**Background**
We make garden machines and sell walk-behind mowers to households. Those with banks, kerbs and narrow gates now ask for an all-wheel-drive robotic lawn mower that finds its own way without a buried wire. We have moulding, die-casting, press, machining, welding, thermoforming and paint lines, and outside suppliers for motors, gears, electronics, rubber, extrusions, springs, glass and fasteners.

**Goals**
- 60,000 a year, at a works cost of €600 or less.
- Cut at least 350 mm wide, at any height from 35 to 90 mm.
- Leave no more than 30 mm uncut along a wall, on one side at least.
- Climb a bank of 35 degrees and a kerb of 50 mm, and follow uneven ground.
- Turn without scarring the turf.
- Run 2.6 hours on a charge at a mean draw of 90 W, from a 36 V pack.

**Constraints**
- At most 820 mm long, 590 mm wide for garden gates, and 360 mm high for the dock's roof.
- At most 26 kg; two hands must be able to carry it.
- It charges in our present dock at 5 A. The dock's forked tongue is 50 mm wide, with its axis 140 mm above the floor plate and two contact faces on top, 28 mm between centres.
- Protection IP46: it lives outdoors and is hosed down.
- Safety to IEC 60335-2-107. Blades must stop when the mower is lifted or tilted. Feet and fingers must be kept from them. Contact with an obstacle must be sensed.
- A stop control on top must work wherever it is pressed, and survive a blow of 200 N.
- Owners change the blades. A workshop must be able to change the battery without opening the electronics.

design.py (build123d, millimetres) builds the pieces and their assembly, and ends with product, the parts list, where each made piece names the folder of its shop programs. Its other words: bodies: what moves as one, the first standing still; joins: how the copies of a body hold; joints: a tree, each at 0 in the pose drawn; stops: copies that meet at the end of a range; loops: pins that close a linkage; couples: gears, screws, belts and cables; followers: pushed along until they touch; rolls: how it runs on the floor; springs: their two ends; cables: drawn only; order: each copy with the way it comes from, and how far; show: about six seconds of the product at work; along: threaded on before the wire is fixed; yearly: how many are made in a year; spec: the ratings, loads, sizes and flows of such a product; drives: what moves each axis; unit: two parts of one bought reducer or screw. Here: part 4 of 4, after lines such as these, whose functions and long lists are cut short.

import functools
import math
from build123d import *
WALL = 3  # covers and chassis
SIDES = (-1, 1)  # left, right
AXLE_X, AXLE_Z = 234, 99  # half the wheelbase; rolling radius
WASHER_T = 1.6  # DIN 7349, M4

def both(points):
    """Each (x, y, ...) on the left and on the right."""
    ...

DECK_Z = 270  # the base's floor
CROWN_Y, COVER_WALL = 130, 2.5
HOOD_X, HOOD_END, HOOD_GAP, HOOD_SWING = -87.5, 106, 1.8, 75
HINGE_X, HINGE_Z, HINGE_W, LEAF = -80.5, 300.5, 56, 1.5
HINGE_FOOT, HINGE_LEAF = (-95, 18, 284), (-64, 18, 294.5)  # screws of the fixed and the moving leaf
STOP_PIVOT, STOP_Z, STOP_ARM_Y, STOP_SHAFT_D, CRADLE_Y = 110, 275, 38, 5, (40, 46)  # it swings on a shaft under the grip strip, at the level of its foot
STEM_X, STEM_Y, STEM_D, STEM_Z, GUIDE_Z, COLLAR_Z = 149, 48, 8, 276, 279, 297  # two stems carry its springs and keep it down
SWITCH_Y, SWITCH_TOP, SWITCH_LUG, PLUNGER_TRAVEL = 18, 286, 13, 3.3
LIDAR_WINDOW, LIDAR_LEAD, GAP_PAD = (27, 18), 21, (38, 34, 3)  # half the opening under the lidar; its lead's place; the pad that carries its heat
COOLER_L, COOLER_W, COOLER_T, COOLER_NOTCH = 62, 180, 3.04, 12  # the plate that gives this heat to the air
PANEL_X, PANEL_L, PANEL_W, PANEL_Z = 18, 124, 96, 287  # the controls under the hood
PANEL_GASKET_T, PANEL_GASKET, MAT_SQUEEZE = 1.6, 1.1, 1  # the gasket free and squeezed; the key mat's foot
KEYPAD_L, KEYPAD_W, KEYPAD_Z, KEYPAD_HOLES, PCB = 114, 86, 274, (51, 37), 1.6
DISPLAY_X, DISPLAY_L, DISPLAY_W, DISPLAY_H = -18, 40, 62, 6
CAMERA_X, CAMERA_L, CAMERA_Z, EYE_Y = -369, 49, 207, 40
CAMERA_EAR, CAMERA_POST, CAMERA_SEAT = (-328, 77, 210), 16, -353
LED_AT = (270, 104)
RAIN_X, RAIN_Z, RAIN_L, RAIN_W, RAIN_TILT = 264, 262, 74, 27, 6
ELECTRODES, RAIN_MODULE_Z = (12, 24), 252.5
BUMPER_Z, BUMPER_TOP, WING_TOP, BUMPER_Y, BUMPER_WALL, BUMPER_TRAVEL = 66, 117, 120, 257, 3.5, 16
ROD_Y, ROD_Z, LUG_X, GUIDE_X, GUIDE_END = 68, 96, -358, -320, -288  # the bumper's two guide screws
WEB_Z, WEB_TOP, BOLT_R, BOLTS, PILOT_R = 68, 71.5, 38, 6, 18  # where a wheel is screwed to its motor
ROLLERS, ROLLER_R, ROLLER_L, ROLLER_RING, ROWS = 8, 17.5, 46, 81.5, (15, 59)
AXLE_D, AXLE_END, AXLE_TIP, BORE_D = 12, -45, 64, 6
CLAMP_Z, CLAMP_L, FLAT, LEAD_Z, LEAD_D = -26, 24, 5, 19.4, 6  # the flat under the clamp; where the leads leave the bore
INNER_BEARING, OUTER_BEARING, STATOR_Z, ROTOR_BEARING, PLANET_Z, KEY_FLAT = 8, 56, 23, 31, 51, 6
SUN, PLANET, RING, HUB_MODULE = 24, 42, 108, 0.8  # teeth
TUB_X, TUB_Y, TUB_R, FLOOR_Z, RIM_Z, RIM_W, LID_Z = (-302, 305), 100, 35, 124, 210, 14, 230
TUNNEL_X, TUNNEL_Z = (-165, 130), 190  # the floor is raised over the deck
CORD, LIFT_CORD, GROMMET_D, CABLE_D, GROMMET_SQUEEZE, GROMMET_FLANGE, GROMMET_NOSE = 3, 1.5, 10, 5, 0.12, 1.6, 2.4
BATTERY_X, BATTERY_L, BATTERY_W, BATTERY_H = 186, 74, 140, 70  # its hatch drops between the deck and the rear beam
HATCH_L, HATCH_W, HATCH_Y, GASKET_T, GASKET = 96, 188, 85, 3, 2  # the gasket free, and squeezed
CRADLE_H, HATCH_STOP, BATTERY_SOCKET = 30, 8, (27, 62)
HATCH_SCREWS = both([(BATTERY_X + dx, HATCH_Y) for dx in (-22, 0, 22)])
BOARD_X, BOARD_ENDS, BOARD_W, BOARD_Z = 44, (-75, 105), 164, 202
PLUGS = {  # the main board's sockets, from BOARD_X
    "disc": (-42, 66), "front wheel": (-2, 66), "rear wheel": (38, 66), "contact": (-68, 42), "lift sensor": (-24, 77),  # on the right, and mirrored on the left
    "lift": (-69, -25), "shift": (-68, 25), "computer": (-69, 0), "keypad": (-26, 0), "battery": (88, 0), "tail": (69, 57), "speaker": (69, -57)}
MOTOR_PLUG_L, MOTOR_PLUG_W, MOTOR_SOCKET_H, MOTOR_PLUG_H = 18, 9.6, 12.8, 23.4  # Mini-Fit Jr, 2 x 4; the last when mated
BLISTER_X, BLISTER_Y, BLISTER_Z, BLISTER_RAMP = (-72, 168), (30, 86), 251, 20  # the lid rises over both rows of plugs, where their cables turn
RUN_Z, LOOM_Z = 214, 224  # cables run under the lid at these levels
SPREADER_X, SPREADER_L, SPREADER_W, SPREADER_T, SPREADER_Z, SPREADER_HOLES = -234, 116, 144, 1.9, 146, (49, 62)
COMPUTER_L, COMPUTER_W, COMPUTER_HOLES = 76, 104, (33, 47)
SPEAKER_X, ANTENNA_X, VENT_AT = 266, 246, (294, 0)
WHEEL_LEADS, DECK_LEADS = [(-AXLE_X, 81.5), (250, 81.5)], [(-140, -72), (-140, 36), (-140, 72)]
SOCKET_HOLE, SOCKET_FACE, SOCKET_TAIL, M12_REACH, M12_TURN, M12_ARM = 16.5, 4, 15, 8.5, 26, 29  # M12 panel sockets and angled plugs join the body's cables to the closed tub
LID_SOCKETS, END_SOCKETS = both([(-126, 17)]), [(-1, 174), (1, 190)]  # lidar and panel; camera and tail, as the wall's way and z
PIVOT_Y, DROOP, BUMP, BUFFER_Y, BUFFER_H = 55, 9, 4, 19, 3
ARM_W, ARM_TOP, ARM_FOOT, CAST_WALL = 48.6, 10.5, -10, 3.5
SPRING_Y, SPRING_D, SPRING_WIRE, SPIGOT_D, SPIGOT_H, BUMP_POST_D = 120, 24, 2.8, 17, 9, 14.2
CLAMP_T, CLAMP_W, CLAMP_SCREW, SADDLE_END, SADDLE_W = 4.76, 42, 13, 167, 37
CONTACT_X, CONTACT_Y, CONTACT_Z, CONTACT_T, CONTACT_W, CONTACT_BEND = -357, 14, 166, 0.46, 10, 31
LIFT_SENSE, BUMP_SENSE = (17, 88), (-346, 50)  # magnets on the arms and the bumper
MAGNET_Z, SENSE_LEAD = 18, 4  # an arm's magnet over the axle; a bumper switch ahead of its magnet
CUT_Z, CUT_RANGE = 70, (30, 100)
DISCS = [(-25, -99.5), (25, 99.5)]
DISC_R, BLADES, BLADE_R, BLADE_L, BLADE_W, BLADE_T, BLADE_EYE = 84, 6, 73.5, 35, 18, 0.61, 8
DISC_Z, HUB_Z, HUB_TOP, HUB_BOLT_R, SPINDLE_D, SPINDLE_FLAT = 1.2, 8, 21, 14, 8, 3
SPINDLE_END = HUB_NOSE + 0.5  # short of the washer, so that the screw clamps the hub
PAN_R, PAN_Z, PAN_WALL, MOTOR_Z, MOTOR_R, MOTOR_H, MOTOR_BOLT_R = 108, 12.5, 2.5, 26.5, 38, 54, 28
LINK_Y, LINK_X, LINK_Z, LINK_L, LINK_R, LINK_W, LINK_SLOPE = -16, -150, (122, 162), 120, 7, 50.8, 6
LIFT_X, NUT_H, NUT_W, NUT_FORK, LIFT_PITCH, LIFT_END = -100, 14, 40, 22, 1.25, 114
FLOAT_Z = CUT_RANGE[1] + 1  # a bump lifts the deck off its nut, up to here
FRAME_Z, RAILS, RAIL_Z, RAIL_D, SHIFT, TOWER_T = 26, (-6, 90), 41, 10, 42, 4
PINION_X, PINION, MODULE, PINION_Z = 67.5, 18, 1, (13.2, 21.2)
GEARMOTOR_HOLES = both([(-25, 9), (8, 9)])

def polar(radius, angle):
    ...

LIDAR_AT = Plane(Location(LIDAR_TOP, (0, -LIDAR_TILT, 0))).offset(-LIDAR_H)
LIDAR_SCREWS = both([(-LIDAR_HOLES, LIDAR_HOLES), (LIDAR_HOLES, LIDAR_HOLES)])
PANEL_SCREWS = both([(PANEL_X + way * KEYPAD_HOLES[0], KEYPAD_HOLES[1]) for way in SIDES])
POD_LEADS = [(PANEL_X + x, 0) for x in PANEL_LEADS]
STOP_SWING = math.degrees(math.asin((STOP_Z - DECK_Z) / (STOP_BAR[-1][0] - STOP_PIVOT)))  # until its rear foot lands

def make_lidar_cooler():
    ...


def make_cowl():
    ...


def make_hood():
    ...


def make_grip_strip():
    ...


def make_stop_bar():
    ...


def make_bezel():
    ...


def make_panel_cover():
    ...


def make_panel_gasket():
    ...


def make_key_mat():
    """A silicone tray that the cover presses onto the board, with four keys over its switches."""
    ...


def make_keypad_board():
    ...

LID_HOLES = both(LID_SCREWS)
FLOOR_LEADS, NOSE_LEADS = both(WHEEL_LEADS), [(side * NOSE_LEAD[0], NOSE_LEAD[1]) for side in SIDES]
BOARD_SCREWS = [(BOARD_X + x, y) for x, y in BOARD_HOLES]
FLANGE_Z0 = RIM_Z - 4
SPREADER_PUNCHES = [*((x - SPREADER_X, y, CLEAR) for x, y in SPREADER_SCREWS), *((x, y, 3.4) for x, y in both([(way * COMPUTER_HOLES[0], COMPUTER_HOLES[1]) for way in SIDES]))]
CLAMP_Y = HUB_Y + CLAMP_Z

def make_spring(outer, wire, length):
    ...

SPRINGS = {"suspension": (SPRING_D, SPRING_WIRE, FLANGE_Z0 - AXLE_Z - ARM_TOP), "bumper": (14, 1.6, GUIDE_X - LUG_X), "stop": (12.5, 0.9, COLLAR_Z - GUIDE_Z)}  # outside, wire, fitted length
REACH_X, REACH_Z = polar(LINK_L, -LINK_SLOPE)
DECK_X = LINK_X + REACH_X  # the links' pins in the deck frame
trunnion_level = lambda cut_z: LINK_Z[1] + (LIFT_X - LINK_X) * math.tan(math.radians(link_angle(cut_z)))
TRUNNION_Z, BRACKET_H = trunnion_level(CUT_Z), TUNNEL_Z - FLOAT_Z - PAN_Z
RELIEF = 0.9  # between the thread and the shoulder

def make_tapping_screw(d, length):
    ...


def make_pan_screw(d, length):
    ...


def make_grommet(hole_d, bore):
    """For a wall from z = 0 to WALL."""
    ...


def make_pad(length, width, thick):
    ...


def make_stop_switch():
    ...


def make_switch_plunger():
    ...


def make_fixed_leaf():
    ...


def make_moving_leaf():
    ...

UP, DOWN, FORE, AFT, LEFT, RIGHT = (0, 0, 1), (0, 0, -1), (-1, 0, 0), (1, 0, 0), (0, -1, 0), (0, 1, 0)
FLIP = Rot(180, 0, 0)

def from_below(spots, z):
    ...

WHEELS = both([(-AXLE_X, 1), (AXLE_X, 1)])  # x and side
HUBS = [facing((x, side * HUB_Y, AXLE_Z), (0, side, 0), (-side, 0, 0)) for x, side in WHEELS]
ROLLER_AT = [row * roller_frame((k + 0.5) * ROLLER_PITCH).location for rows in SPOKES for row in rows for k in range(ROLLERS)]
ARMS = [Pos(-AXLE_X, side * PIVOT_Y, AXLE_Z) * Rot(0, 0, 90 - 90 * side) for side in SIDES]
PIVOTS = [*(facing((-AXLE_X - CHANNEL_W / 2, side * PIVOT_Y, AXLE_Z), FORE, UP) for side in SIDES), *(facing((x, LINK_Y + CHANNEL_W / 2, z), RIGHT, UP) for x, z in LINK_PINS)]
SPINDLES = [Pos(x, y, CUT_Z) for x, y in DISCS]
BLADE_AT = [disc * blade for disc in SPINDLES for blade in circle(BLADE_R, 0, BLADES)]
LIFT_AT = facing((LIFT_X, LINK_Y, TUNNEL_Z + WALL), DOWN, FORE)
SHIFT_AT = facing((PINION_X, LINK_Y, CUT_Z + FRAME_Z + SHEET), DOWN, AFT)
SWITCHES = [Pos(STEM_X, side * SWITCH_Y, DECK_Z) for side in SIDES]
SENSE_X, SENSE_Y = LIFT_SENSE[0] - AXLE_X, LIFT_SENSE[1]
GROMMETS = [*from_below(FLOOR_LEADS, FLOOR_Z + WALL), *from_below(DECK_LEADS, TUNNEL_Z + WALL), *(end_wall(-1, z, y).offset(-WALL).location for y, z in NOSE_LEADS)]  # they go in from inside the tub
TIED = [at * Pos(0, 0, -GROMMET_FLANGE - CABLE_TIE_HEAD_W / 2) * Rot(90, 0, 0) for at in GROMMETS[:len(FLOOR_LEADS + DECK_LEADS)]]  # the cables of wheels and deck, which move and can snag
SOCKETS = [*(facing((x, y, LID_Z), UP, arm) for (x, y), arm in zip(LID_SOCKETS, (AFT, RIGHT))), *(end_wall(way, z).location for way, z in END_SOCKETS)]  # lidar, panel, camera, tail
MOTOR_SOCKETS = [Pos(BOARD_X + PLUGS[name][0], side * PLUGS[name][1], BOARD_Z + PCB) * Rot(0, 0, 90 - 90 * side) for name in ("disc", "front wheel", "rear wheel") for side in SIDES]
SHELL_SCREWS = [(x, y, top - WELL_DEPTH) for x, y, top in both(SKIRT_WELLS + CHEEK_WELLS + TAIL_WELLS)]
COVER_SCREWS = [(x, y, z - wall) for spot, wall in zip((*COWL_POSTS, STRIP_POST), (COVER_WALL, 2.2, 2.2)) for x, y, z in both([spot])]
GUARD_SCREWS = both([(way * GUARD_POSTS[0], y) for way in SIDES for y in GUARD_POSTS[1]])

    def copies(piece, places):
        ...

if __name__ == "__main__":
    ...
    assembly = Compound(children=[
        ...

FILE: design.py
        LIDAR_AT.offset(-COVER_WALL - COOLER_T).location * make_lidar_cooler(),  # Lidar cooler-1
        *copies(make_pan_screw(3, 12), [LIDAR_AT.location * at for at in from_below(LIDAR_SCREWS, -COVER_WALL - COOLER_T)]),  # Lidar screw
        LIDAR_AT.location * make_bezel(),  # Bezel-1
        make_cowl(),  # Cowl-1
        make_grip_strip(),  # Grip strip-1
        *copies(make_tapping_screw(2.9, 9.5), [Pos(*spot) * FLIP for spot in COVER_SCREWS]),  # Cover screw
        make_hood(),  # Hood-1
        make_fixed_leaf(),  # Fixed leaf-1
        make_moving_leaf(),  # Moving leaf-1
        *copies(make_tapping_screw(2.9, 9.5), [*(Pos(x, y, z + LEAF) for x, y, z in both([HINGE_FOOT])), *(Pos(x, y, z - LEAF) * FLIP for x, y, z in both([HINGE_LEAF]))]),  # Hinge screw
        *copies(make_grommet(GROMMET_D, CABLE_D), from_below(POD_LEADS, DECK_Z)),  # Grommet
        Pos(PANEL_X, 0, KEYPAD_Z) * make_keypad_board(),  # Keypad board-1
        Pos(PANEL_X + DISPLAY_X, 0, KEYPAD_Z + PCB) * make_pad(DISPLAY_L, DISPLAY_W, DISPLAY_H),  # Display-1
        Pos(PANEL_X, 0, 0) * make_key_mat(),  # Key mat-1
        Pos(PANEL_X, 0, DECK_Z + (PANEL_GASKET - PANEL_GASKET_T) / 2) * make_panel_gasket(),  # Panel gasket-1
        make_panel_cover(),  # Panel cover-1
        *copies(make_tapping_screw(2.9, 16), from_below(PANEL_SCREWS, DECK_Z - COVER_WALL)),  # Panel screw
        make_stop_bar(),  # Stop bar-1
        *copies(make_spring(*SPRINGS["stop"]), [Pos(STEM_X, side * STEM_Y, GUIDE_Z) for side in SIDES]),  # Stop spring
        *copies(make_tapping_screw(4.2, 13), from_below(both([(STEM_X, STEM_Y)]), STEM_Z - WASHER_T)),  # Stem screw
        *copies(make_stop_switch(), SWITCHES),  # Stop switch
        *copies(make_switch_plunger(), SWITCHES),  # Switch plunger
        *copies(make_tapping_screw(2.9, 9.5), [at * Pos(-SWITCH_LUG, 0, 2) for at in SWITCHES]),  # Switch screw
    ])


# ---------------------------------------------------------------- The product
def some(name, count=1, lot=0):
    """The names of count copies: the first lot of so many, or a later one."""
    return [f"{name}-{lot * count + k + 1}" for k in range(count)]


def one(name, lot=0):
    return some(name, 1, lot)[0]


def kit(lot, *names, **counted):
    return [*(one(name, lot) for name in names), *(copy for name, count in counted.items() for copy in some(name.replace("_", " "), count, lot))]


def made(material, finish, *names, **more):
    return {name: {"folder": name.lower().replace(" ", "_"), "material": material, "finish": finish, **more} for name in names}


def bought(unit, *names, **more):
    return {name: {"bought": unit, **more} for name in names}


def tapped(d, pitch, spots, z0, z1, male=False):
    return [{"male": male, "d": d, "pitch": pitch, "from": [x, y, z0], "to": [x, y, z1]} for x, y in spots]


def hinge(name, on, place, way=UP, **more):
    """A hinge about a direction of place, that moves the body of its name."""
    return {"name": name, "type": "hinge", "on": on, "moves": name, "at": list(place.position), "axis": list((place * Pos(way)).position - place.position), **more}


def slide(name, on, point, way, span, **more):
    return {"name": name, "type": "slide", "on": on, "moves": name, "at": point, "axis": way, "range": span, **more}


def put(copies, way=None, travel=40, **more):
    return {"put": [copies] if isinstance(copies, str) else copies, **({"from": list(way), "travel": travel} if way else {}), **more}


def group(name, *steps):
    return {"group": name, "steps": list(steps)}


def along(place, way=UP):
    return (place * Pos(way)).position - place.position


GREY, BLACK, GLOSS, RED, RUBBER = "#77797c plastic", "#28292b plastic", "#17181a plastic", "#a8202c plastic", "#2a2a2c rubber"
MOTOR = "frameless outer-rotor brushless motor 85 x 14, 36 V 116 W, 1.4 N m, Hall sensors"
REDUCER = "planetary reducer 4.5:1, module 0.8, sun 24, planets 42, ring 108 with drive dogs"
RAIN = "potted rain and light sensor module 12 V, with two stainless electrodes and through terminals for two lamps"
PATCH = " with locking patch"
CUTTER = "brushless cutter motor 36 V 180 W 3000 rpm, sealed, two ball bearings and lip seal"
LIFTER = "sealed worm gear motor 24 V 100 rpm, 0.18 N m, with thrust bearing, M8 lead screw and 3.3 V Hall encoder"
SHIFTER = "sealed worm gear motor 24 V 10 rpm, 1 N m, with D shaft and 3.3 V Hall encoder"
HINGE, SWITCH = "torque hinge 56 wide, 0.5 N m, stainless", "sealed plunger switch 30 V 1 A, 4 mm travel, normally closed"
HUB_BEARING, COVER_BEARING, THIN_BEARING = "sealed ball bearing 6001-2RS, 12 x 28 x 8", "sealed ball bearing 6902-2RS, 15 x 28 x 7", "sealed ball bearing 6802-2RS, 15 x 24 x 5"
RACE = {"material": "bearing steel 100Cr6", "finish": "steel"}
GEARMOTOR = {"material": "zinc alloy", "finish": "zinc alloy", "grams": 147, "threads": tapped(3, 0.5, GEARMOTOR_HOLES, 0, -6)}
PIECES = {
    **made("ASA", GREY, "Top shell"), **made("ASA", BLACK, "Skirt", "Left cheek", "Right cheek", "Tail cover", "Front hubcap", "Rear hubcap"), **made("ASA", "#343538 plastic", "Bumper", "Cowl", "Grip strip"),
    **made("ASA", "#5c5e61 plastic", "Rain sensor"), **made("ASA", GLOSS, "Pod base"), **made("PC", "#232426 plastic", "Hood"), **made("ASA", "#e8384f plastic", "Stop bar"), **made("ASA", RED, "Guard"), **made("ABS", "chrome", "Bezel"),
    **made("PC-ABS", "#343538 plastic", "Camera housing"), **made("PC", "#d81e1e plastic", "Left lamp lens", "Right lamp lens"), **made("PC", "clear", "Panel cover", "Camera window"),
    **made("PC-ABS", BLACK, "Tub", "Lid", "Hatch"), **made("acetal (POM)", "white plastic", "Lift nut"), **made("sintered stainless steel", "stainless steel", "Pinion"), **made("PA6", BLACK, "Roller core"),
    **made("PA6-GF30", BLACK, "Nose bracket", "Inner carrier", "Middle carrier", "Outer carrier", "Rim", "Lift link", "Deck pan", "Disc", "Gear sleeve"),
    **made("rubber EPDM", RUBBER, "Roller", "Tyre"), **made("silicone", "grey rubber", "Key mat"), **made("foam", "black foam", "Hatch gasket", "Panel gasket", "Lens gasket"),
    **made("aluminium A380", "#a8202c paint", "Swing arm", threads=tapped(5, 0.8, [(x, CLAMP_Y - PIVOT_Y) for x in (-CLAMP_SCREW, CLAMP_SCREW)], -FLAT + 0.3, ARM_TOP)),
    **made("aluminium A380", "black paint", "Rear beam", "Motor case", "Motor cover"), **made("aluminium A380", "aluminium", "Disc hub"), **made("aluminium 5052-H32", "aluminium", "Heat spreader"),
    **made("aluminium 5052-H32", "black anodised aluminium", "Lidar cooler"),
    **made("steel DC01", "zinc steel", "Front beam", "Lift bracket", "Deck frame"), **made("structural steel S355", "zinc steel", "Axle clamp"), **made("stainless steel 303", "stainless steel", "Axle"), **made("stainless steel 304", "stainless steel", "Rail"),
    **made("cold-heading steel C10C", "zinc steel", "Pivot pin"), **made("bolt steel 23MnB4", "zinc steel", "Blade screw", threads=tapped(4, 0.7, [(0, 0)], DISC_Z + RELIEF, DISC_Z + 5.8, True)),
    **made("stainless steel 420", "stainless steel", "Blade"), **made("brass C360", "brass", "Trunnion"), **made("phosphor bronze", "nickel", "Charging contact", flexible=True),
    **made("spring steel", "#a8202c paint", "Suspension spring"), **made("stainless steel 304", "stainless steel", "Bumper spring", "Stop spring"), **made("FR4", "green", "Main board", "Keypad board"),
    **bought("TAPPING 4.2x13", "Spreader screw", "Body screw", "Shell screw", "Guard screw", "Pod screw", "Stem screw", finish="stainless steel"),
    **bought("TAPPING 4.2x16", "Lid screw", "Hatch screw", "Beam screw", "Bracket screw", "Nose screw", finish="stainless steel"), **bought("TAPPING 3.5x60", "Tie screw", finish="stainless steel"),
    **bought("TAPPING 2.9x9.5", "Board screw", "Contact screw", "Camera screw", "Ear screw", "Cover screw", "Hinge screw", "Switch screw", finish="stainless steel"), **bought("TAPPING 2.9x16", "Panel screw", finish="stainless steel"),
    **bought("ISO7045 M3x6" + PATCH, "Computer screw", "Shift motor screw"), **bought("ISO7045 M3x8" + PATCH, "Motor screw"), **bought("ISO7045 M3x10" + PATCH, "Lift motor screw"), **bought("ISO7045 M3x12" + PATCH, "Lidar screw"),
    **bought("ISO7045 M4x8" + PATCH, "Disc screw"), **bought("ISO7045 M4x10" + PATCH, "Wheel screw", "Cutter motor screw", "Hub screw"), **bought("ISO7045 M5x16" + PATCH, "Clamp screw"),
    **bought("ISO7040 M6", "Guide nut"), **bought("INSERT M4x6", "Blade insert"),  # the blade screws in these have a locking patch too
    **bought("ISO2338 5x60", "Roller pin", finish="stainless steel"), **bought("MAGNET 6x3", "Magnet"), **bought("FOOT 10x3", "Buffer"), **bought("FOOT 16x8", "Bumper buffer"),
    **bought("DIN6799 7", "Pin clip", flexible=True), **bought("DIN6799 8", "Rail clip", flexible=True), **bought("ORING 93x1.5", "Cover seal"),
    **bought(HUB_BEARING, "Hub bearing inner", **RACE, grams=6), **bought(HUB_BEARING, "Hub bearing outer", **RACE, grams=15),
    **bought(COVER_BEARING, "Cover bearing inner", **RACE, grams=5.5), **bought(COVER_BEARING, "Cover bearing outer", **RACE, grams=11),
    **bought("wave spring washer 18.6 x 15.3 x 0.25, 1.9 high when free, 28 N/mm", "Wave washer", material="spring steel", finish="bright steel", grams=0.17, flexible=True),
    **bought(THIN_BEARING, "Rotor bearing inner", **RACE, grams=2.6), **bought(THIN_BEARING, "Rotor bearing outer", **RACE, grams=4.4),
    **bought("heavy washer DIN 7349 M4, 12 x 1.6, stainless", "Washer", material="stainless steel", finish="stainless steel", grams=1.2),
    **bought("shoulder screw 8 x 70, M6, ISO 7379, stainless", "Guide screw", material="stainless steel", finish="stainless steel", grams=35, threads=tapped(6, 1, [(0, 0)], -70, -81, True)),
    **bought("flanged plain bush 8 x 10 x 5.5, flange 15, plastic", "Arm bush", material="filled pa6 with solid lubricant", finish="dark grey plastic", grams=0.4),
    **bought("slit clip bearing 10 x 12 x 7, flange 18, for 2.3 sheet, plastic", "Rail bush", material="filled pa6 with solid lubricant", finish="dark grey plastic", grams=0.6, flexible=True),
    **bought("rotary shaft seal 14 x 24 x 7, type AS, nbr", "Shaft seal", material="rubber NBR", finish="black rubber", grams=4),
    **bought("silicone cord 3 mm, joined to a ring", "Lid seal", material="silicone", finish="grey rubber", grams=13),
    **bought("silicone cord 1.5 mm, joined to a ring", "Lift seal", material="silicone", finish="grey rubber", grams=0.3),
    **bought("sealing grommet for a 10 mm hole, 3 mm panel, cable 4.5 to 5.5", "Grommet", material="rubber EPDM", finish="black rubber", grams=0.8),  # its bore is 4.2, drawn stretched on the cable
    **bought("split sealing grommet for a 22 mm hole, 3 mm panel, cable 4.5 to 5.5, IP66", "Split grommet", material="rubber EPDM", finish="black rubber", grams=3.5),  # its slit is shut as it sits, and not drawn
    **bought("M12 panel socket, 8 pins, 30 V 2 A, IP67, with O-ring, leads and board plug", "Panel socket", material="brass, nickel plated", finish="nickel", grams=21,
             threads=[*tapped(16, 1.5, [(0, 0)], -SOCKET_TAIL, 0, True), *tapped(12, 1, [(0, 0)], SOCKET_FACE - M12_REACH - 0.5, SOCKET_FACE)]),
    **bought("panel nut M16 x 1.5, 19 across flats", "Socket nut", material="brass, nickel plated", finish="nickel", grams=2.8, threads=tapped(16, 1.5, [(0, 0)], 0, 3)),
    **bought("M12 angled cable plug, 8 pins, 30 V 2 A, IP67", "Body plug", material="pa66", finish="black plastic", grams=23, threads=tapped(12, 1, [(0, 0)], 0, M12_REACH, True)),  # only its ring turns
    **bought("Mini-Fit Jr header 5566-08A, 9 A a pin", "Motor socket", material="pa66", finish="white plastic", grams=2.4), **bought("Mini-Fit Jr plug 5557-08R, 9 A a pin, with latch", "Motor plug", material="pa66", finish="white plastic", grams=3),
    **bought("nylon sleeve 5.9 x 5 x 6.75", "Lead bush", material="PA6", finish="white plastic", grams=0.05),
    **bought("self-adhesive thermal gap pad 38 x 34 x 3, 3 W/m K", "Gap pad", material="silicone", finish="grey rubber", grams=11),
    **bought("cable seal for a 6 mm bore, cable 4.8 to 5.2", "Axle seal", material="silicone", finish="grey rubber", grams=0.2),
    **bought("nylon cable tie 2.5 wide, 80 N, closed on a 5 mm cable", "Cable tie", material="PA6", finish="black plastic", grams=0.1),
    **bought("push-in membrane vent for a 10 mm hole, IP67", "Vent", material="rubber EPDM", finish="black rubber", grams=1),
    **bought("self-adhesive foam pad 100 x 50 x 4", "Battery pad", material="foam", finish="black foam", grams=2),
    **bought("lithium-ion battery pack 36 V 7.5 Ah 243 Wh, with protection board, fuse and thermistor", "Battery", material="ABS", finish=BLACK, grams=1500),
    **bought(MOTOR, "Stator core", material="laminated silicon steel", finish="steel", grams=330), **bought(MOTOR, "Stator winding", material="copper, potted", finish="copper", grams=150),
    **bought(MOTOR, "Hall board", material="glass-epoxy board", finish="green", grams=9), **bought(MOTOR, "Rotor", material="steel with neodymium magnets", finish="nickel", grams=240),
    **bought(REDUCER, "Sun gear", material="steel", finish="steel", grams=28), **bought(REDUCER, "Planet carrier", material="steel", finish="steel", grams=230), **bought(REDUCER, "Ring gear", material="steel", finish="steel", grams=105),
    **bought(CUTTER, "Cutter motor", material="aluminium", finish="aluminium", grams=840, threads=tapped(4, 0.7, [polar(MOTOR_BOLT_R, 45 + 90 * k) for k in range(4)], 0, 9)),
    **bought(CUTTER, "Cutter shaft", material="stainless steel", finish="stainless steel", grams=40, threads=tapped(4, 0.7, [(0, 0)], SPINDLE_END, HUB_Z + 12)),
    **bought(LIFTER, "Lift motor", **GEARMOTOR), **bought(LIFTER, "Lead screw", material="stainless steel", finish="stainless steel", grams=33, threads=tapped(8, LIFT_PITCH, [(0, 0)], 3, TUNNEL_Z + WALL - LIFT_END, True)),
    **bought(SHIFTER, "Shift motor", **GEARMOTOR), **bought(SHIFTER, "Shift shaft", material="steel", finish="steel", grams=9),
    **bought("3D lidar 360 x 59 degrees, 70 m, 12 V 7 W, IP67", "Lidar", material="aluminium", finish="#101012 plastic", grams=245, threads=tapped(3, 0.5, LIDAR_SCREWS, 0, 7)),
    **bought("stereo camera module, two 1080p HDR, 120 degrees, 5 V 2 W, potted", "Stereo camera", material="ABS", finish=GLOSS, grams=45),
    **bought("computer module 10 TOPS with 4G, Wi-Fi, satellite receiver and heat sink, 12 V 10 W", "Computer", material="aluminium", finish="aluminium", grams=240, threads=tapped(3, 0.5, [p[:2] for p in SPREADER_PUNCHES[4:]], 0, 6)),
    **bought("waterproof loudspeaker 40 x 16, 8 ohm, 2 W", "Speaker", material="steel", finish="black plastic", grams=28),
    **bought("self-adhesive antenna strip, 4G, Wi-Fi and satellite", "Antenna", material="glass-epoxy board", finish="black plastic", grams=5),
    **bought("potted linear Hall sensor 3.3 V, 60 mV/mT, to 22 mT", "Lift sensor", material="ABS", finish="black plastic", grams=1),
    **bought("potted Hall switch 3.3 V, on at 10 mT, off at 8 mT", "Hall switch", material="ABS", finish="black plastic", grams=1), **bought("potted LED lamp, red, 12 V 0.5 W", "Tail lamp", material="PC", finish="red plastic", grams=2),

    **bought(RAIN, "Rain module", material="ABS", finish="black plastic", grams=6), **bought(RAIN, "Electrode", material="stainless steel", finish="stainless steel", grams=0.8),
    **bought("LCD module 62 x 40, 3.3 V, with backlight", "Display", material="glass", finish="#1c2428 plastic", grams=22),
    **bought(HINGE, "Fixed leaf", "Moving leaf", material="stainless steel", finish="stainless steel", grams=19),
    **bought(SWITCH, "Stop switch", material="PBT", finish="black plastic", grams=3), **bought(SWITCH, "Switch plunger", material="PBT", finish="red plastic", grams=0.1)}

NAMES = ["front left", "front right", "rear left", "rear right"]
CARRIED_BY = ["left arm", "right arm", "chassis", "chassis"]
HAND = ["left", "right"]
BODIES = {
    "chassis": ["Tub-1"],
    **{f"{HAND[k]} arm": kit(k, "Swing arm", "Magnet", "Axle clamp", "Axle", "Axle seal", "Lead bush", "Stator core", "Stator winding", "Hall board", "Planet carrier", "Hub bearing inner", "Cover bearing inner", "Wave washer",
                               Arm_bush=2, Clamp_screw=2, Rotor_bearing_inner=2) + [one("Buffer", 2 * k + 1)] for k in (0, 1)},
    **{f"{NAMES[k]} wheel": [*kit(k, "Motor case", "Motor cover", "Ring gear", "Gear sleeve", "Shaft seal", "Cover seal", "Hub bearing outer", "Cover bearing outer", Motor_screw=BOLTS, Wheel_screw=BOLTS),
                             *(kit(k, "Inner carrier", "Outer carrier", "Front hubcap", Middle_carrier=2, Roller_pin=2 * ROLLERS, Tie_screw=ROLLERS) if k < 2 else kit(k - 2, "Rim", "Tyre", "Rear hubcap"))] for k in range(4)},
    **{f"{NAMES[k]} rotor": kit(k, "Rotor", "Sun gear", Rotor_bearing_outer=2) for k in range(4)},
    **{f"roller {k + 1}": kit(k, "Roller", "Roller core") for k in range(len(ROLLER_AT))},
    "lift screw": ["Lead screw-1"], "deck lift": ["Lift nut-1"], "deck float": ["Trunnion-1"], "lower link": ["Lift link-1"], "upper link": ["Lift link-2"],
    "deck frame": ["Deck frame-1", "Shift motor-1", *kit(0, Rail_bush=4, Shift_motor_screw=4), *kit(2, Pivot_pin=2, Pin_clip=2)],
    "pinion": ["Pinion-1", "Shift shaft-1"], "edge shift": kit(0, "Deck pan", Rail=2, Rail_clip=4, Cutter_motor=2, Cutter_motor_screw=8),
    **{f"{HAND[k]} disc": kit(k, "Cutter shaft", "Disc hub", "Hub screw", "Washer", "Disc", Disc_screw=3, Blade_insert=BLADES, Blade_screw=BLADES) for k in (0, 1)},
    **{f"blade {k + 1}": kit(k, "Blade") for k in range(len(BLADE_AT))},
    "bumper": [*kit(0, "Bumper", Guide_screw=2, Guide_nut=2), *kit(1, Magnet=2)], "hood": ["Hood-1", "Moving leaf-1", *kit(1, Hinge_screw=2)],
    "stop bar": [*kit(0, "Stop bar", Stem_screw=2), *kit(1, Washer=2)], **{f"{HAND[k]} plunger": kit(k, "Switch plunger") for k in (0, 1)}}

TUB_GROMMETS = some("Split grommet", len(GROMMETS))
JOINS = [
    *([copy, "Tub-1", "snap"] for copy in ["Vent-1", *TUB_GROMMETS]), *([copy, "Pod base-1", "snap"] for copy in some("Grommet", 2)),
    ["Gap pad-1", "Lidar-1", "glue"], *([copy, "Camera housing-1", "glue"] for copy in some("Lens gasket", 2)),  # these are self-adhesive
    *(join for k in range(len(MOTOR_SOCKETS)) for join in ([one("Motor socket", k), "Main board-1", "solder"], [*kit(k, "Motor plug", "Motor socket"), "snap"])),
    ["Battery pad-1", "Battery-1", "glue"], ["Speaker-1", "Tub-1", "glue"], ["Antenna-1", "Lid-1", "glue"], ["Camera window-1", "Camera housing-1", "glue"], ["Bezel-1", "Lidar-1", "glue"],
    ["Display-1", "Keypad board-1", "solder"], ["Pinion-1", "Shift shaft-1", "glue"],  # retaining compound; the flat carries the torque
    *([copy, "Deck frame-1", "snap"] for copy in some("Rail bush", 4)), *([copy, "Rain sensor-1", "glue"] for copy in some("Electrode", 2)),
    *(join for k, lens in enumerate(("Left lamp lens-1", "Right lamp lens-1")) for join in (
        [lens, "Tail cover-1", "glue"], [one("Tail lamp", k), lens, "glue"], [one("Lift sensor", k), "Tub-1", "glue"],
        *([copy, "Nose bracket-1", "glue"] for copy in kit(k, "Hall switch", "Bumper buffer")),
        *([buffer, seat, "glue"] for buffer, seat in zip(some("Buffer", 2, k), ("Front beam-1", one("Swing arm", k)))),
        [*kit(k, "Magnet", "Swing arm"), "glue"], [one("Magnet", k + 2), "Bumper-1", "glue"], *([bush, one("Swing arm", k), "press"] for bush in some("Arm bush", 2, k)),
        [*kit(k, "Front hubcap", "Outer carrier"), "snap"], [*kit(k, "Rear hubcap", "Rim"), "snap"], [*kit(k, "Tyre", "Rim"), "press"],
        *([clip, one("Rail", k), "snap"] for clip in some("Rail clip", 2, k)), *([insert, one("Disc", k), "press"] for insert in some("Blade insert", BLADES, k)))),  # the inserts are knurled and set hot
    *([*kit(k, "Pin clip", "Pivot pin"), "snap"] for k in range(len(PIVOTS))), *([*kit(k, "Roller", "Roller core"), "overmould"] for k in range(len(ROLLER_AT))),
    *(join for k in range(4) for join in (
        [*kit(k, "Stator core", "Axle"), "press"], [*kit(k, "Planet carrier", "Axle"), "press"], [*kit(k, "Sun gear", "Rotor"), "press"], [*kit(k, "Lead bush", "Axle"), "glue"],
        [*kit(k, "Axle seal", "Axle"), "press"], [*kit(k, "Shaft seal", "Motor cover"), "press"],  # the shaft seal's rubber coat is 0.2 over its bore
        *([ring, one("Axle", k), "glue"] for ring in some("Rotor bearing inner", 2, k)),  # retaining compound: the sun gear covers these rings, so they slide on
        *([ring, one("Rotor", k), "press"] for ring in some("Rotor bearing outer", 2, k)), [*kit(k, "Hub bearing outer", "Motor case"), "press"], [*kit(k, "Cover bearing outer", "Motor cover"), "press"]))]

NUT_RANGE, FLOAT = [trunnion_level(z) - TRUNNION_Z for z in CUT_RANGE], trunnion_level(FLOAT_Z) - TRUNNION_Z
JOINTS = [
    *(hinge(f"{HAND[k]} arm", "chassis", ARMS[k], AFT, range=[-DROOP, BUMP]) for k in (0, 1)),
    *(hinge(f"{NAMES[k]} {part}", CARRIED_BY[k], Pos((HUBS[k] * Pos(0, 0, ROTOR_BEARING)).position), LEFT) for part in ("wheel", "rotor") for k in range(4)),
    *(hinge(f"roller {k + 1}", f"{NAMES[k // (2 * ROLLERS)]} wheel", place) for k, place in enumerate(ROLLER_AT)),
    hinge("lift screw", "chassis", LIFT_AT), slide("deck lift", "chassis", (LIFT_X, LINK_Y, TRUNNION_Z - NUT_H), UP, NUT_RANGE),
    slide("deck float", "deck lift", (LIFT_X, LINK_Y, TRUNNION_Z), UP, [0, FLOAT - NUT_RANGE[0]], after={"deck lift": NUT_RANGE[0]}),  # its stroke at the lowest cut; it shortens as the nut rises
    hinge("upper link", "chassis", Pos(LINK_X, LINK_Y, LINK_Z[1]), LEFT), hinge("lower link", "chassis", Pos(LINK_X, LINK_Y, LINK_Z[0]), LEFT),
    hinge("deck frame", "upper link", Pos(DECK_X, LINK_Y, LINK_Z[1] + REACH_Z), LEFT),
    slide("edge shift", "deck frame", (RAILS[0], LINK_Y, CUT_Z + RAIL_Z), LEFT, [0, SHIFT]), hinge("pinion", "deck frame", SHIFT_AT),
    *(hinge(f"{HAND[k]} disc", "edge shift", SPINDLES[k]) for k in (0, 1)), *(hinge(f"blade {k + 1}", f"{HAND[k // BLADES]} disc", place, slack=True) for k, place in enumerate(BLADE_AT)),
    slide("bumper", "chassis", (LUG_X, 0, ROD_Z), AFT, [0, BUMPER_TRAVEL]),  # hit at a wing it also swivels by 3 degrees
    hinge("stop bar", "chassis", Pos(STOP_PIVOT, 0, STOP_Z), RIGHT, range=[0, STOP_SWING]),
    *(slide(f"{HAND[k]} plunger", "chassis", list(SWITCHES[k].position), DOWN, [0, PLUNGER_TRAVEL]) for k in (0, 1)),
    hinge("hood", "chassis", Pos(HINGE_X, 0, HINGE_Z), LEFT, range=[0, HOOD_SWING], holds_by=["Fixed leaf-1", "Moving leaf-1"])]


def hub_motor(k):
    out, back = along(HUBS[k]), along(HUBS[k], DOWN)
    bearing = lambda name, j: [one(f"{name} bearing {race}", j) for race in ("inner", "outer")]
    return [group(f"rotor {k}", put(one("Rotor", k)), put(one("Sun gear", k), out), put(bearing("Rotor", 2 * k + 1), back), put(bearing("Rotor", 2 * k), back)),
            group(f"case {k}", put(one("Motor case", k)), put(bearing("Hub", k), back, 70)),  # both wheel bearings are pressed in by their outer rings, and then slide onto the axle
            group(f"cover {k}", put(one("Motor cover", k)), put(bearing("Cover", k), out), put(one("Shaft seal", k), back), put(one("Cover seal", k), out)),
            group(f"hub motor {k}", put(one("Axle", k)), put(one("Lead bush", k), along(HUBS[k], (0, -1, 0)), 10), put(kit(k, "Stator core", "Stator winding", "Hall board"), out, 60), put(f"@rotor {k}", out, 60),
                  put(kit(k, "Planet carrier", "Ring gear"), out), put(f"@case {k}", out, 70), put(one("Gear sleeve", k), back, 45), put(one("Wave washer", k), back, 70), put(f"@cover {k}", back, 70),
                  put(some("Motor screw", BOLTS, k), back, 20), put(one("Axle seal", k), back, 15))]


def wheel(k):
    out, back = along(HUBS[k]), along(HUBS[k], DOWN)
    if k < 2:
        rows = [range((2 * k + row) * ROLLERS, (2 * k + row + 1) * ROLLERS) for row in (0, 1)]
        steps = [*(group(f"roller {j}", put(one("Roller core", j)), put(one("Roller", j), along(ROLLER_AT[j]), 60), put(one("Roller pin", j), along(ROLLER_AT[j]), 60)) for row in rows for j in row),  # the rubber is cured onto its core
                 group(f"rim {k}", put(one("Inner carrier", k)), put([f"@roller {j}" for j in rows[0]], out), put(one("Middle carrier", 2 * k), out), put(one("Middle carrier", 2 * k + 1), out),
                       put([f"@roller {j}" for j in rows[1]], out), put(one("Outer carrier", k), out), put(some("Tie screw", ROLLERS, k), back, 70))]
    else:
        steps = [group(f"rim {k}", put(one("Rim", k - 2)), put(one("Tyre", k - 2), out, 80))]
    cap = one("Front hubcap", k) if k < 2 else one("Rear hubcap", k - 2)
    return [*hub_motor(k), *steps, group(f"wheel {k}", put(f"@hub motor {k}"), put(f"@rim {k}", out, 80), put(some("Wheel screw", BOLTS, k), out, 20), put(cap, out, 20))]


def pivot(k):
    return [put(one("Pivot pin", k), along(PIVOTS[k]), 62), put(one("Pin clip", k), DOWN, 14)]


def panel_socket(k):
    return [put(one("Panel socket", k), along(SOCKETS[k]), 20), put(one("Socket nut", k), along(SOCKETS[k], DOWN), 14)]


ORDER = [
    *(step for k in range(4) for step in wheel(k)),
    *(group(f"arm {k}", put(one("Swing arm", k)), *(put(one("Arm bush", 2 * k + j), along(ARMS[k], (way, 0, 0)), 10) for j, way in enumerate(SIDES)), put(kit(k, "Magnet") + [one("Buffer", 2 * k + 1)], UP, 20)) for k in (0, 1)),
    *(group(f"disc {k}", put(one("Disc", k)), put(some("Blade insert", BLADES, k), DOWN, 10), put(some("Blade", BLADES, k), DOWN, 10), put(some("Blade screw", BLADES, k), DOWN, 10)) for k in (0, 1)),
    group("deck frame", put("Deck frame-1"), put(some("Rail bush", 2), LEFT, 10), put(some("Rail bush", 2, 1), RIGHT, 10), put(["Shift motor-1", "Shift shaft-1"], UP, 70), put(some("Shift motor screw", 4), DOWN, 20),
          put("Pinion-1", DOWN, 20)),
    group("deck", put("Deck pan-1"), put("@deck frame", UP, 50), put(some("Rail", 2), RIGHT, 125), put(some("Rail clip", 4), UP, 20),
          *(put(kit(k, "Cutter motor", "Cutter shaft"), UP, 90) for k in (0, 1)), put(some("Cutter motor screw", 8), DOWN, 30), put(some("Disc hub", 2), DOWN, 25), put(some("Washer", 2), DOWN, 10),
          put(some("Hub screw", 2), DOWN, 20), put(["@disc 0", "@disc 1"], DOWN, 20), put(some("Disc screw", 6), DOWN, 20)),
    group("nose", put("Nose bracket-1"), put(some("Charging contact", 2), UP, 30), put(some("Contact screw", 2), UP, 20), put(some("Hall switch", 2), UP, 50), put(some("Bumper buffer", 2), FORE, 10),
          group("bumper", put("Bumper-1"), put(some("Magnet", 2, 1), UP, 10)), put("@bumper", FORE, 120), put(some("Bumper spring", 2), DOWN, 40), put(some("Guide screw", 2), AFT, 90), put(some("Guide nut", 2), FORE, 10)),
    group("computer", put("Computer-1"), put("Heat spreader-1", DOWN, 10), put(some("Computer screw", 4), DOWN, 10)),
    group("board", put("Main board-1"), put(some("Motor socket", len(MOTOR_SOCKETS)), UP, 10)),
    group("lid", put("Lid-1"), *panel_socket(0), *panel_socket(1), put("Antenna-1", DOWN, 30)),
    group("battery", put("Hatch-1"), put("Hatch gasket-1", UP, 20), put("Battery-1", UP, 20), put("Battery pad-1", UP, 10)),
    group("hood", put("Hood-1"), put(["Fixed leaf-1", "Moving leaf-1"], DOWN, 30), put(some("Hinge screw", 2, 1), DOWN, 20)),
    group("pod", put("Pod base-1"), put(some("Grommet", 2), UP, 10), put("Lidar-1", UP, 60), *(put(copy, along(LIDAR_AT.location, DOWN), 15) for copy in ("Gap pad-1", "Lidar cooler-1", some("Lidar screw", 4))),
          put("Bezel-1", LIDAR_AT.z_dir, 40),
          put("Keypad board-1", UP, 30), put("Display-1", UP, 30), put("Key mat-1", UP, 30), put("Panel gasket-1", UP, 30), put("Panel cover-1", UP, 30), put(some("Panel screw", 4), DOWN, 20),
          *(put(kit(k, "Stop switch", "Switch plunger"), UP, 30) for k in (0, 1)), put(some("Switch screw", 2), UP, 30), put(some("Stop spring", 2), UP, 20), put("Stop bar-1", UP, 30),
          put(some("Washer", 2, 1), DOWN, 20), put(some("Stem screw", 2), DOWN, 30), put("Grip strip-1", UP, 30), put("@hood", UP, 30), put(some("Hinge screw", 2), UP, 30), put("Cowl-1", UP, 50), put(some("Cover screw", 6), DOWN, 30)),
    group("camera", put("Camera housing-1"), put("Camera window-1", FORE, 10), put(some("Lens gasket", 2), AFT, 50), put("Stereo camera-1", AFT, 50), put(some("Camera screw", 2), AFT, 45)),
    group("rain sensor", put("Rain sensor-1"), put(["Rain module-1", *some("Electrode", 2)], DOWN, 20)),
    *(group(f"lamp {k}", put(lens), put(one("Tail lamp", k), UP, 12)) for k, lens in enumerate(("Left lamp lens-1", "Right lamp lens-1"))),
    group("tail", put("Tail cover-1"), put(["@lamp 0", "@lamp 1"], UP, 20)),
    group("body", put("Top shell-1"), put("@camera", DOWN, 50), put("@rain sensor", DOWN, 40), put(some("Ear screw", 4), DOWN, 40), put("@pod", UP, 50), put(some("Pod screw", 8), DOWN, 60),
          put("Skirt-1", DOWN, 60), put(["Left cheek-1", "Right cheek-1"], DOWN, 60), put("@tail", DOWN, 60), put(some("Shell screw", len(SHELL_SCREWS)), DOWN, 120), put(some("Guard", 2), DOWN, 60), put(some("Guard screw", len(GUARD_SCREWS)), DOWN, 110)),
    put("Tub-1"), put("Vent-1", DOWN, 80),
    put("Front beam-1", DOWN), put("Rear beam-1", DOWN), put(some("Beam screw", 16), DOWN, 60), put(["Buffer-1", "Buffer-3"], DOWN), put(some("Suspension spring", 2), DOWN, 100), put(["@arm 0", "@arm 1"], DOWN),
    *pivot(0), *pivot(1), put("@nose", DOWN, 60), put(some("Nose screw", 4), DOWN, 60),
    put("Lift bracket-1", DOWN, 70), put(some("Bracket screw", 2), DOWN, 90), put("Lift seal-1", UP, 30), put(["Lift motor-1", "Lead screw-1"], UP, 110), put(some("Lift motor screw", 4), DOWN, 90),
    group("upper link", put("Lift link-2"), put("Trunnion-1", RIGHT, 60)), put("@upper link", DOWN, 70), *pivot(3), put("Lift nut-1", DOWN, 65), put("Lift link-1", DOWN, 30), *pivot(2), put("@deck", DOWN, 80), *pivot(4), *pivot(5),
    put([f"@wheel {k}" for k in range(4)], DOWN, 30), put(some("Axle clamp", 4), DOWN, 20), put(some("Clamp screw", 8), DOWN, 30),
    put(TUB_GROMMETS[:len(TIED)], UP, 20), put(TUB_GROMMETS[len(TIED):], along(GROMMETS[-1], DOWN), 20), put(some("Cable tie", len(TIED)), in_place="tied"),  # each plug has gone through its hole first
    put(["Speaker-1", *some("Lift sensor", 2)], UP, 90), put("@computer", UP, 70), put(some("Spreader screw", 4), UP, 80), *panel_socket(2), *panel_socket(3),
    put("@board", UP, 20), put(some("Board screw", len(BOARD_SCREWS)), UP, 30), put(some("Motor plug", len(MOTOR_SOCKETS)), UP, 15), put("Lid seal-1", UP, 10), put("@lid", UP, 45), put(some("Lid screw", len(LID_HOLES)), UP, 50),
    *(put(one("Body plug", k), along(at), 12) for k, at in enumerate(SOCKETS)), put("@body", UP, 200), put(some("Body screw", 4), DOWN, 60),  # the body is plugged in while it hangs over the closed tub
    put("@battery", DOWN, 90), put(some("Hatch screw", len(HATCH_SCREWS)), DOWN, 60)]


def cable(d, *corners, finish="black rubber"):
    """A cable round its corners at over three diameters' radius. A body's name among them holds for the points after it."""
    body, points = "chassis", []
    for item in corners:
        body, points = (item, points) if isinstance(item, str) else (body, [*points, (body, Vector(item))])
    through = [[*points[0], (points[1][1] - points[0][1]).normalized()]]
    for (_, a), (body, p), (after, b) in zip(points, points[1:], points[2:]):
        u, v = (p - a).normalized(), (b - p).normalized()
        reach = 3.1 * d * math.tan(math.radians(u.get_angle(v)) / 2)
        through += [[body, p - u * reach, u], [body, p + v * reach, v]] if reach > 0.1 else [[body, p, u]]
    return {"d": d, "finish": finish, "through": [*through, [*points[-1], (points[-1][1] - points[-2][1]).normalized()]]}


def plug(name, side=1, high=8, turn=LOOM_Z):
    """Down into a plug on the main board: the corner over it, and its top."""
    x, y = BOARD_X + PLUGS[name][0], side * PLUGS[name][1]
    return (x, y, turn), (x, y, BOARD_Z + PCB + high)


def motor_plug(name, side):
    return plug(name, side, MOTOR_PLUG_H, BLISTER_Z - 8)


def socket_leads(k, reach=12.5):
    """Inside the tub: where a panel socket's leads begin, and their first corner."""
    return [(SOCKETS[k] * Pos(0, 0, -SOCKET_TAIL - z)).position for z in (0, reach)]


def plug_lead(k, reach):
    """Outside: where its plug's cable begins, and its first corner."""
    return [(SOCKETS[k] * Pos(M12_ARM + x, 0, SOCKET_FACE - M12_REACH + M12_TURN)).position for x in (0, reach)]


def wheel_cables(k):
    (x, side), (u, v), body = WHEELS[k], FLOOR_LEADS[k], CARRIED_BY[k]
    inside = lambda *p: (HUBS[k] * Pos(p)).position
    core = lambda d, across, aside: cable(d, body, inside(across, -19, LEAD_Z + aside), inside(across, aside, LEAD_Z + aside), inside(across, aside, 10))
    to_board = ([(-22, v, RUN_Z), (12, side * 77, BLISTER_Z - 8), *motor_plug("front wheel", side)] if k < 2 else [(160, v, RUN_Z + 6), (126, side * 72, BLISTER_Z - 8), *motor_plug("rear wheel", side)])
    return [*(core(1.4, across, 0.5) for across in (-1.45, 0, 1.45)), core(0.8, 0, -0.9),  # three phases of 0.5 mm2, and the Hall sensors' ribbon of five cores
            cable(CABLE_D, body, inside(0, 0, 10), inside(0, 0, AXLE_END - 11), "chassis", (u, v, AXLE_Z), (u, v, RUN_Z + 6 * (k > 1)), *to_board)]


def side_cables(k, side):
    (x, y), (u, v), top = DISCS[k], DECK_LEADS[2 * k], CUT_Z + MOTOR_Z + 36
    (nose_y, nose_z), sheath, bump_x = NOSE_LEADS[k], -325, BUMP_SENSE[0] - SENSE_LEAD  # one sheath for the contact's and the bumper sensor's cores
    return [cable(CABLE_D, "edge shift", (x - MOTOR_R, y, top), (x - MOTOR_R - 18, y, top), "chassis", (u + 32, side * 138, 136), (u - 10, side * 112, 136), (u, v, 150), (u, v, RUN_Z + 1),  # its loop allows lift and shift
                  (-76, v, RUN_Z + 1), (-44, side * 66, BLISTER_Z - 8), *motor_plug("disc", side)),
            cable(CABLE_D, (sheath, nose_y, nose_z), (-278, nose_y, nose_z), (-278, side * 58, RUN_Z), (-80, side * 58, RUN_Z), (-52, side * 46, 237), *plug("contact", side, 17.6, 237)),
            cable(2, (CONTACT_X, side * (CONTACT_Y + 3.5), CONTACT_Z + 1.5), (CONTACT_X, nose_y - side * 8, CONTACT_Z + 1.5), (-340, nose_y - side * 1.1, nose_z), (sheath, nose_y - side * 1.1, nose_z)),
            cable(2, (bump_x, nose_y + side * 1.1, FLOOR_Z + 3), (bump_x, nose_y + side * 1.1, nose_z), (sheath, nose_y + side * 1.1, nose_z)),
            cable(2, (SENSE_X, side * SENSE_Y, FLOOR_Z + WALL + 3), (SENSE_X, side * 91, 205), (0, side * 91, 205), (10, side * 85, 218), *plug("lift sensor", side, turn=218)),
            cable(1.5, (STEM_X, side, DECK_Z + 1), (STEM_X, side, 277), (STEM_X, side * (SWITCH_Y - 4), 277)),
            cable(2, (RAIN_X, side * 8, RAIN_MODULE_Z), (RAIN_X, side * 16, 239), (LED_AT[0], side * (LED_AT[1] - 3), 239))]


# Supply rails
#   Pack, 32.4 V (27 to 37.8), 25 A at most: battery cable > 30 A 58 V fuse > main board. The dock's 5 A come in by the two contacts, through a fuse and Schottky diodes.
#   Drive rails, 32.4 V 25 A: from the pack through the safety switch, which the two stop switches hold on in series. They feed six three-phase bridges and the two H-bridges.
#     The gate drivers take their own supply ahead of that switch, so that they brake on after STOP.
#   12 V 3 A, step-down converter, loaded with 2 A: computer, lidar, tail lamps, brake relays, and the 5 V rail. The power key or the dock starts it, and the controller holds it on or lets it go.
#     Switched off, no motor can start, and the mower takes under 0.5 mA: two years of the pack.
#   5 V 2 A, step-down converter: gate drivers' logic, the motors' Hall sensors, amplifier. 3.3 V 0.3 A, regulator: controller, inertial unit, other sensors, keypad, display.
# Loads, drivers and cables
#   4 hub motors, 3.6 A (8 peak), and their Hall sensors: a bridge each; 8 cores through the axle, the arm or beam, and a grommet in the floor. They brake by shorting their phases:
#     through the bridges, and through a relay's resting contacts whenever the drive rails are dead.
#   2 cutter motors, 5.6 A (11 peak), and their Hall sensors: a bridge each, which brakes it; 8 cores in a loop from the deck to a grommet.
#   Lift and shift motors, 24 V by pulse width: an H-bridge each, limited to 0.65 and 0.44 A; their worms hold the deck. They count pulses from an end stop, which they find by that limit.
#   Stop switches: in series, to the keypad board, and by its cable to the safety switch. Bumper switches, rain module: the controller's inputs. Tail lamps: by the tail cable, through the rain module.
#   Tilt and lift: the controller stops the discs when the inertial unit on the main board reads over 45 degrees, or a pitch or rise that the wheels' turning does not explain (the tail is lifted);
#     and when both lift sensors come within 0.7 degrees of the reading that it learnt with the wheels hanging. That is 9 degrees of droop; a bank of 35 degrees gives 7.7, and on steeper ones the inertial unit alone watches.
#   Lidar, stereo camera and antenna: the computer, which has a serial line to the controller. It slows the mower to 0.4 m/s near all that they see, which the bumper's stroke can take.
# Each cable holds all the cores of its unit and ends in a keyed plug or on solder pads; of the board's plugs only the motors' are drawn
COMPUTER_TOP, COMPUTER_END, PACK_LEAD_Z, BOARD_PLUG_Z = SPREADER_Z + SPREADER_T + 14, SPREADER_X + COMPUTER_L / 2, FLOOR_Z - GASKET + BATTERY_H + 5, BOARD_Z + PCB + 4
LIDAR_LEAD_AT = [LIDAR_AT.from_local_coords((LIDAR_LEAD, 0, z)) for z in (0, -26)]
CABLES = [
    *(lead for k in range(4) for lead in wheel_cables(k)), *(lead for k, side in enumerate(SIDES) for lead in side_cables(k, side)),
    cable(CABLE_D, "deck frame", (24, LINK_Y, CUT_Z + 53), (24, LINK_Y, CUT_Z + 84.5), (24, 30, CUT_Z + 84.5), (-30, 30, CUT_Z + 84.5), "chassis", (-85, 40, 128), (*DECK_LEADS[1], 134), (*DECK_LEADS[1], RUN_Z + 1),
          (-100, 36, RUN_Z + 1), (-60, PLUGS["shift"][1], BOARD_PLUG_Z), (BOARD_X + BOARD_ENDS[0], PLUGS["shift"][1], BOARD_PLUG_Z)),
    cable(3, (-45, PLUGS["lift"][1], 213.5), (-45, PLUGS["lift"][1], LOOM_Z), *plug("lift")),
    cable(6, (BOARD_X + BOARD_ENDS[1], 0, BOARD_PLUG_Z), (280, 0, BOARD_PLUG_Z), (280, -30, 158), (280, BATTERY_SOCKET[1], 158), (270, BATTERY_SOCKET[1], PACK_LEAD_Z),
          (BATTERY_X + BATTERY_SOCKET[0] + 7, BATTERY_SOCKET[1], PACK_LEAD_Z)),  # its loop behind the pack comes out with it, far enough to unplug it under the hatch
    cable(4, (COMPUTER_END, 0, 156), (-180, 0, 156), (-180, 0, LOOM_Z), *plug("computer")),
    cable(2, (SPEAKER_X, 0, FLOOR_Z + WALL + 16), (SPEAKER_X, 0, 151), (240, -40, 160), (232, -57, 222), *plug("speaker", turn=222)),
    cable(1.2, (ANTENNA_X - 10, -50, LID_Z - WALL - 1), (215, -50, 225), (160, -50, 225), (120, -34, 225), (-100, -34, 225), (-199, -46, 223), (-199, -46, COMPUTER_TOP)),
    # From the four panel sockets to the computer and the main board
    cable(4, *socket_leads(0), (-180, LID_SOCKETS[0][1], 202.5), (-180, LID_SOCKETS[0][1], 156), (COMPUTER_END, LID_SOCKETS[0][1], 156)),
    cable(4, *socket_leads(1), (-100, LID_SOCKETS[1][1], 202.5), (-72, LID_SOCKETS[1][1], LOOM_Z), (-16, 12, LOOM_Z), *plug("keypad")),
    cable(4, *socket_leads(2), (-269, 30, 175), (-269, 30, COMPUTER_TOP)),
    cable(4, *socket_leads(3), (236, 57, LOOM_Z), *plug("tail")),
    # The four cables of the body have their loops outside the tub, long enough to hold the body 200 over it.
    cable(CABLE_D, *plug_lead(0, 18), (-79, -58, 248), (-190, -58, 235), (-190, 0, 235), *LIDAR_LEAD_AT[::-1]),
    cable(CABLE_D, *plug_lead(1, 17), (-192, 63, 236), (-192, 31, 234), (-112, 33, 234), (-66, 0, 250), (*POD_LEADS[0], 250), (*POD_LEADS[0], KEYPAD_Z)),
    cable(CABLE_D, *plug_lead(2, 26), (-342, -80, 175), (-342, -126, 176), (-310, -126, 178), (-310, -30, 180), (-312, 0, 198), (CAMERA_SEAT + 18, 6, CAMERA_Z - 4), (CAMERA_SEAT + 2, 6, CAMERA_Z - 4)),
    cable(CABLE_D, *plug_lead(3, 40), (328, -69, 156), (328, 40, 156), (328, 40, 222), (298, 6, 236), (RAIN_X, 0, 236), (RAIN_X, 0, RAIN_MODULE_Z)),
    cable(CABLE_D, (*POD_LEADS[1], KEYPAD_Z), (*POD_LEADS[1], 251), (STEM_X, 0, 251), (STEM_X, 0, DECK_Z + 1)),  # the stop loop; its two cores part under the bar
    cable(1.5, *((STEM_X + 5, side * (SWITCH_Y - 4), 277) for side in SIDES))]

product = {
    "name": "All-wheel-drive lidar lawn mower", "yearly": 60000, "pieces": PIECES, "bodies": BODIES, "joins": JOINS, "joints": JOINTS, "order": ORDER, "cables": CABLES,
    "loops": [{"between": ["lower link", "deck frame"], "at": [DECK_X, LINK_Y, LINK_Z[0] + REACH_Z], "axis": LEFT},
              {"between": ["upper link", "deck float"], "type": "slot", "at": [LIFT_X, LINK_Y, TRUNNION_Z], "axis": LEFT, "along": [REACH_X / LINK_L, 0, REACH_Z / LINK_L]}],
    "couples": [*({"follows": f"{NAMES[k]} rotor", "drive": f"{NAMES[k]} wheel", "ratio": -RING / SUN, "between": kit(k, "Sun gear", "Ring gear"), "unit": True} for k in range(4)),
                {"follows": "lift screw", "drive": "deck lift", "ratio": 360 / LIFT_PITCH, "between": ["Lead screw-1", "Lift nut-1"]},
                {"follows": "pinion", "drive": "edge shift", "ratio": 360 / (math.pi * MODULE * PINION), "between": ["Pinion-1", "Deck pan-1"]}],
    "followers": [*({"joint": f"{HAND[k]} plunger", "between": [one("Switch plunger", k), "Stop bar-1"], "toward": -1} for k in (0, 1)),
                  {"joint": "deck float", "between": ["Trunnion-1", "Lift nut-1"], "toward": -1}],
    "stops": [*({"joint": f"{HAND[k]} arm", "at": at, "between": [piece, buffer]} for k in (0, 1) for at, piece, buffer in zip((-DROOP, BUMP), (one("Swing arm", k), "Tub-1"), some("Buffer", 2, k))),
              {"joint": "edge shift", "at": 0, "between": ["Deck pan-1", "Rail bush-1"]}, {"joint": "edge shift", "at": SHIFT, "between": ["Deck pan-1", "Rail bush-3"]},
              {"joint": "bumper", "at": 0, "between": ["Guide screw-1", "Nose bracket-1"]}, {"joint": "bumper", "at": BUMPER_TRAVEL, "between": ["Bumper-1", "Bumper buffer-1"]},
              {"joint": "stop bar", "at": 0, "between": ["Washer-3", "Pod base-1"]}, {"joint": "stop bar", "at": STOP_SWING, "between": ["Stop bar-1", "Pod base-1"]}],
    "springs": [spring for k, side in enumerate(SIDES) for spring in (
        {"copy": one("Suspension spring", k), "from": [f"{HAND[k]} arm", [-AXLE_X, side * SPRING_Y, AXLE_Z + ARM_TOP]], "to": ["chassis", [-AXLE_X, side * SPRING_Y, FLANGE_Z0]]},
        {"copy": one("Bumper spring", k), "from": ["bumper", [LUG_X, side * ROD_Y, ROD_Z]], "to": ["chassis", [GUIDE_X, side * ROD_Y, ROD_Z]]},
        {"copy": one("Stop spring", k), "from": ["chassis", [STEM_X, side * STEM_Y, GUIDE_Z]], "to": ["stop bar", [STEM_X, side * STEM_Y, COLLAR_Z]]})],
    "drives": [*({"joint": f"{NAMES[k]} wheel", "by": kit(k, "Stator core", "Rotor"), "rated": 6, "peak": 12, "speed": 580, "brake": False} for k in range(4)),
               *({"joint": f"{HAND[k]} disc", "by": kit(k, "Cutter motor", "Cutter shaft"), "rated": 0.57, "peak": 1.2, "speed": 18000, "brake": False} for k in (0, 1)),
               {"joint": "deck lift", "by": ["Lift motor-1", "Lead screw-1"], "rated": 150, "peak": 300, "speed": 2, "brake": True},  # this and the next are held by self-locking worms
               {"joint": "edge shift", "by": ["Shift motor-1", "Shift shaft-1"], "rated": 90, "peak": 150, "speed": 9, "brake": True}],
    "rolls": {"along": FORE, "wheels": [*([f"{NAMES[k]} wheel", *some("Roller", 2 * ROLLERS, k)] for k in (0, 1)), *([f"{NAMES[k]} wheel", one("Tyre", k - 2)] for k in (2, 3))]},
    "show": [{"move": {"hood": 60}, "seconds": 0.8}, {"move": {"hood": 0, "deck lift": NUT_RANGE[0]}, "seconds": 1.2},
             {"move": {"roll": 400, "left disc": 1440, "right disc": -1440}, "seconds": 1.8, "steady": True},
             {"move": {"roll": 700, "left disc": 2520, "right disc": -2520, "edge shift": SHIFT}, "seconds": 1.4, "steady": True},
             {"move": {"edge shift": 0, "deck lift": NUT_RANGE[1], "left arm": 4, "right arm": 4}, "seconds": 1.2}],
    "spec": {"size": [740, 532, 321], "grams": 23600, "volts": 36, "watts": 90, "run_hours": 2.6, "ip": 46}}
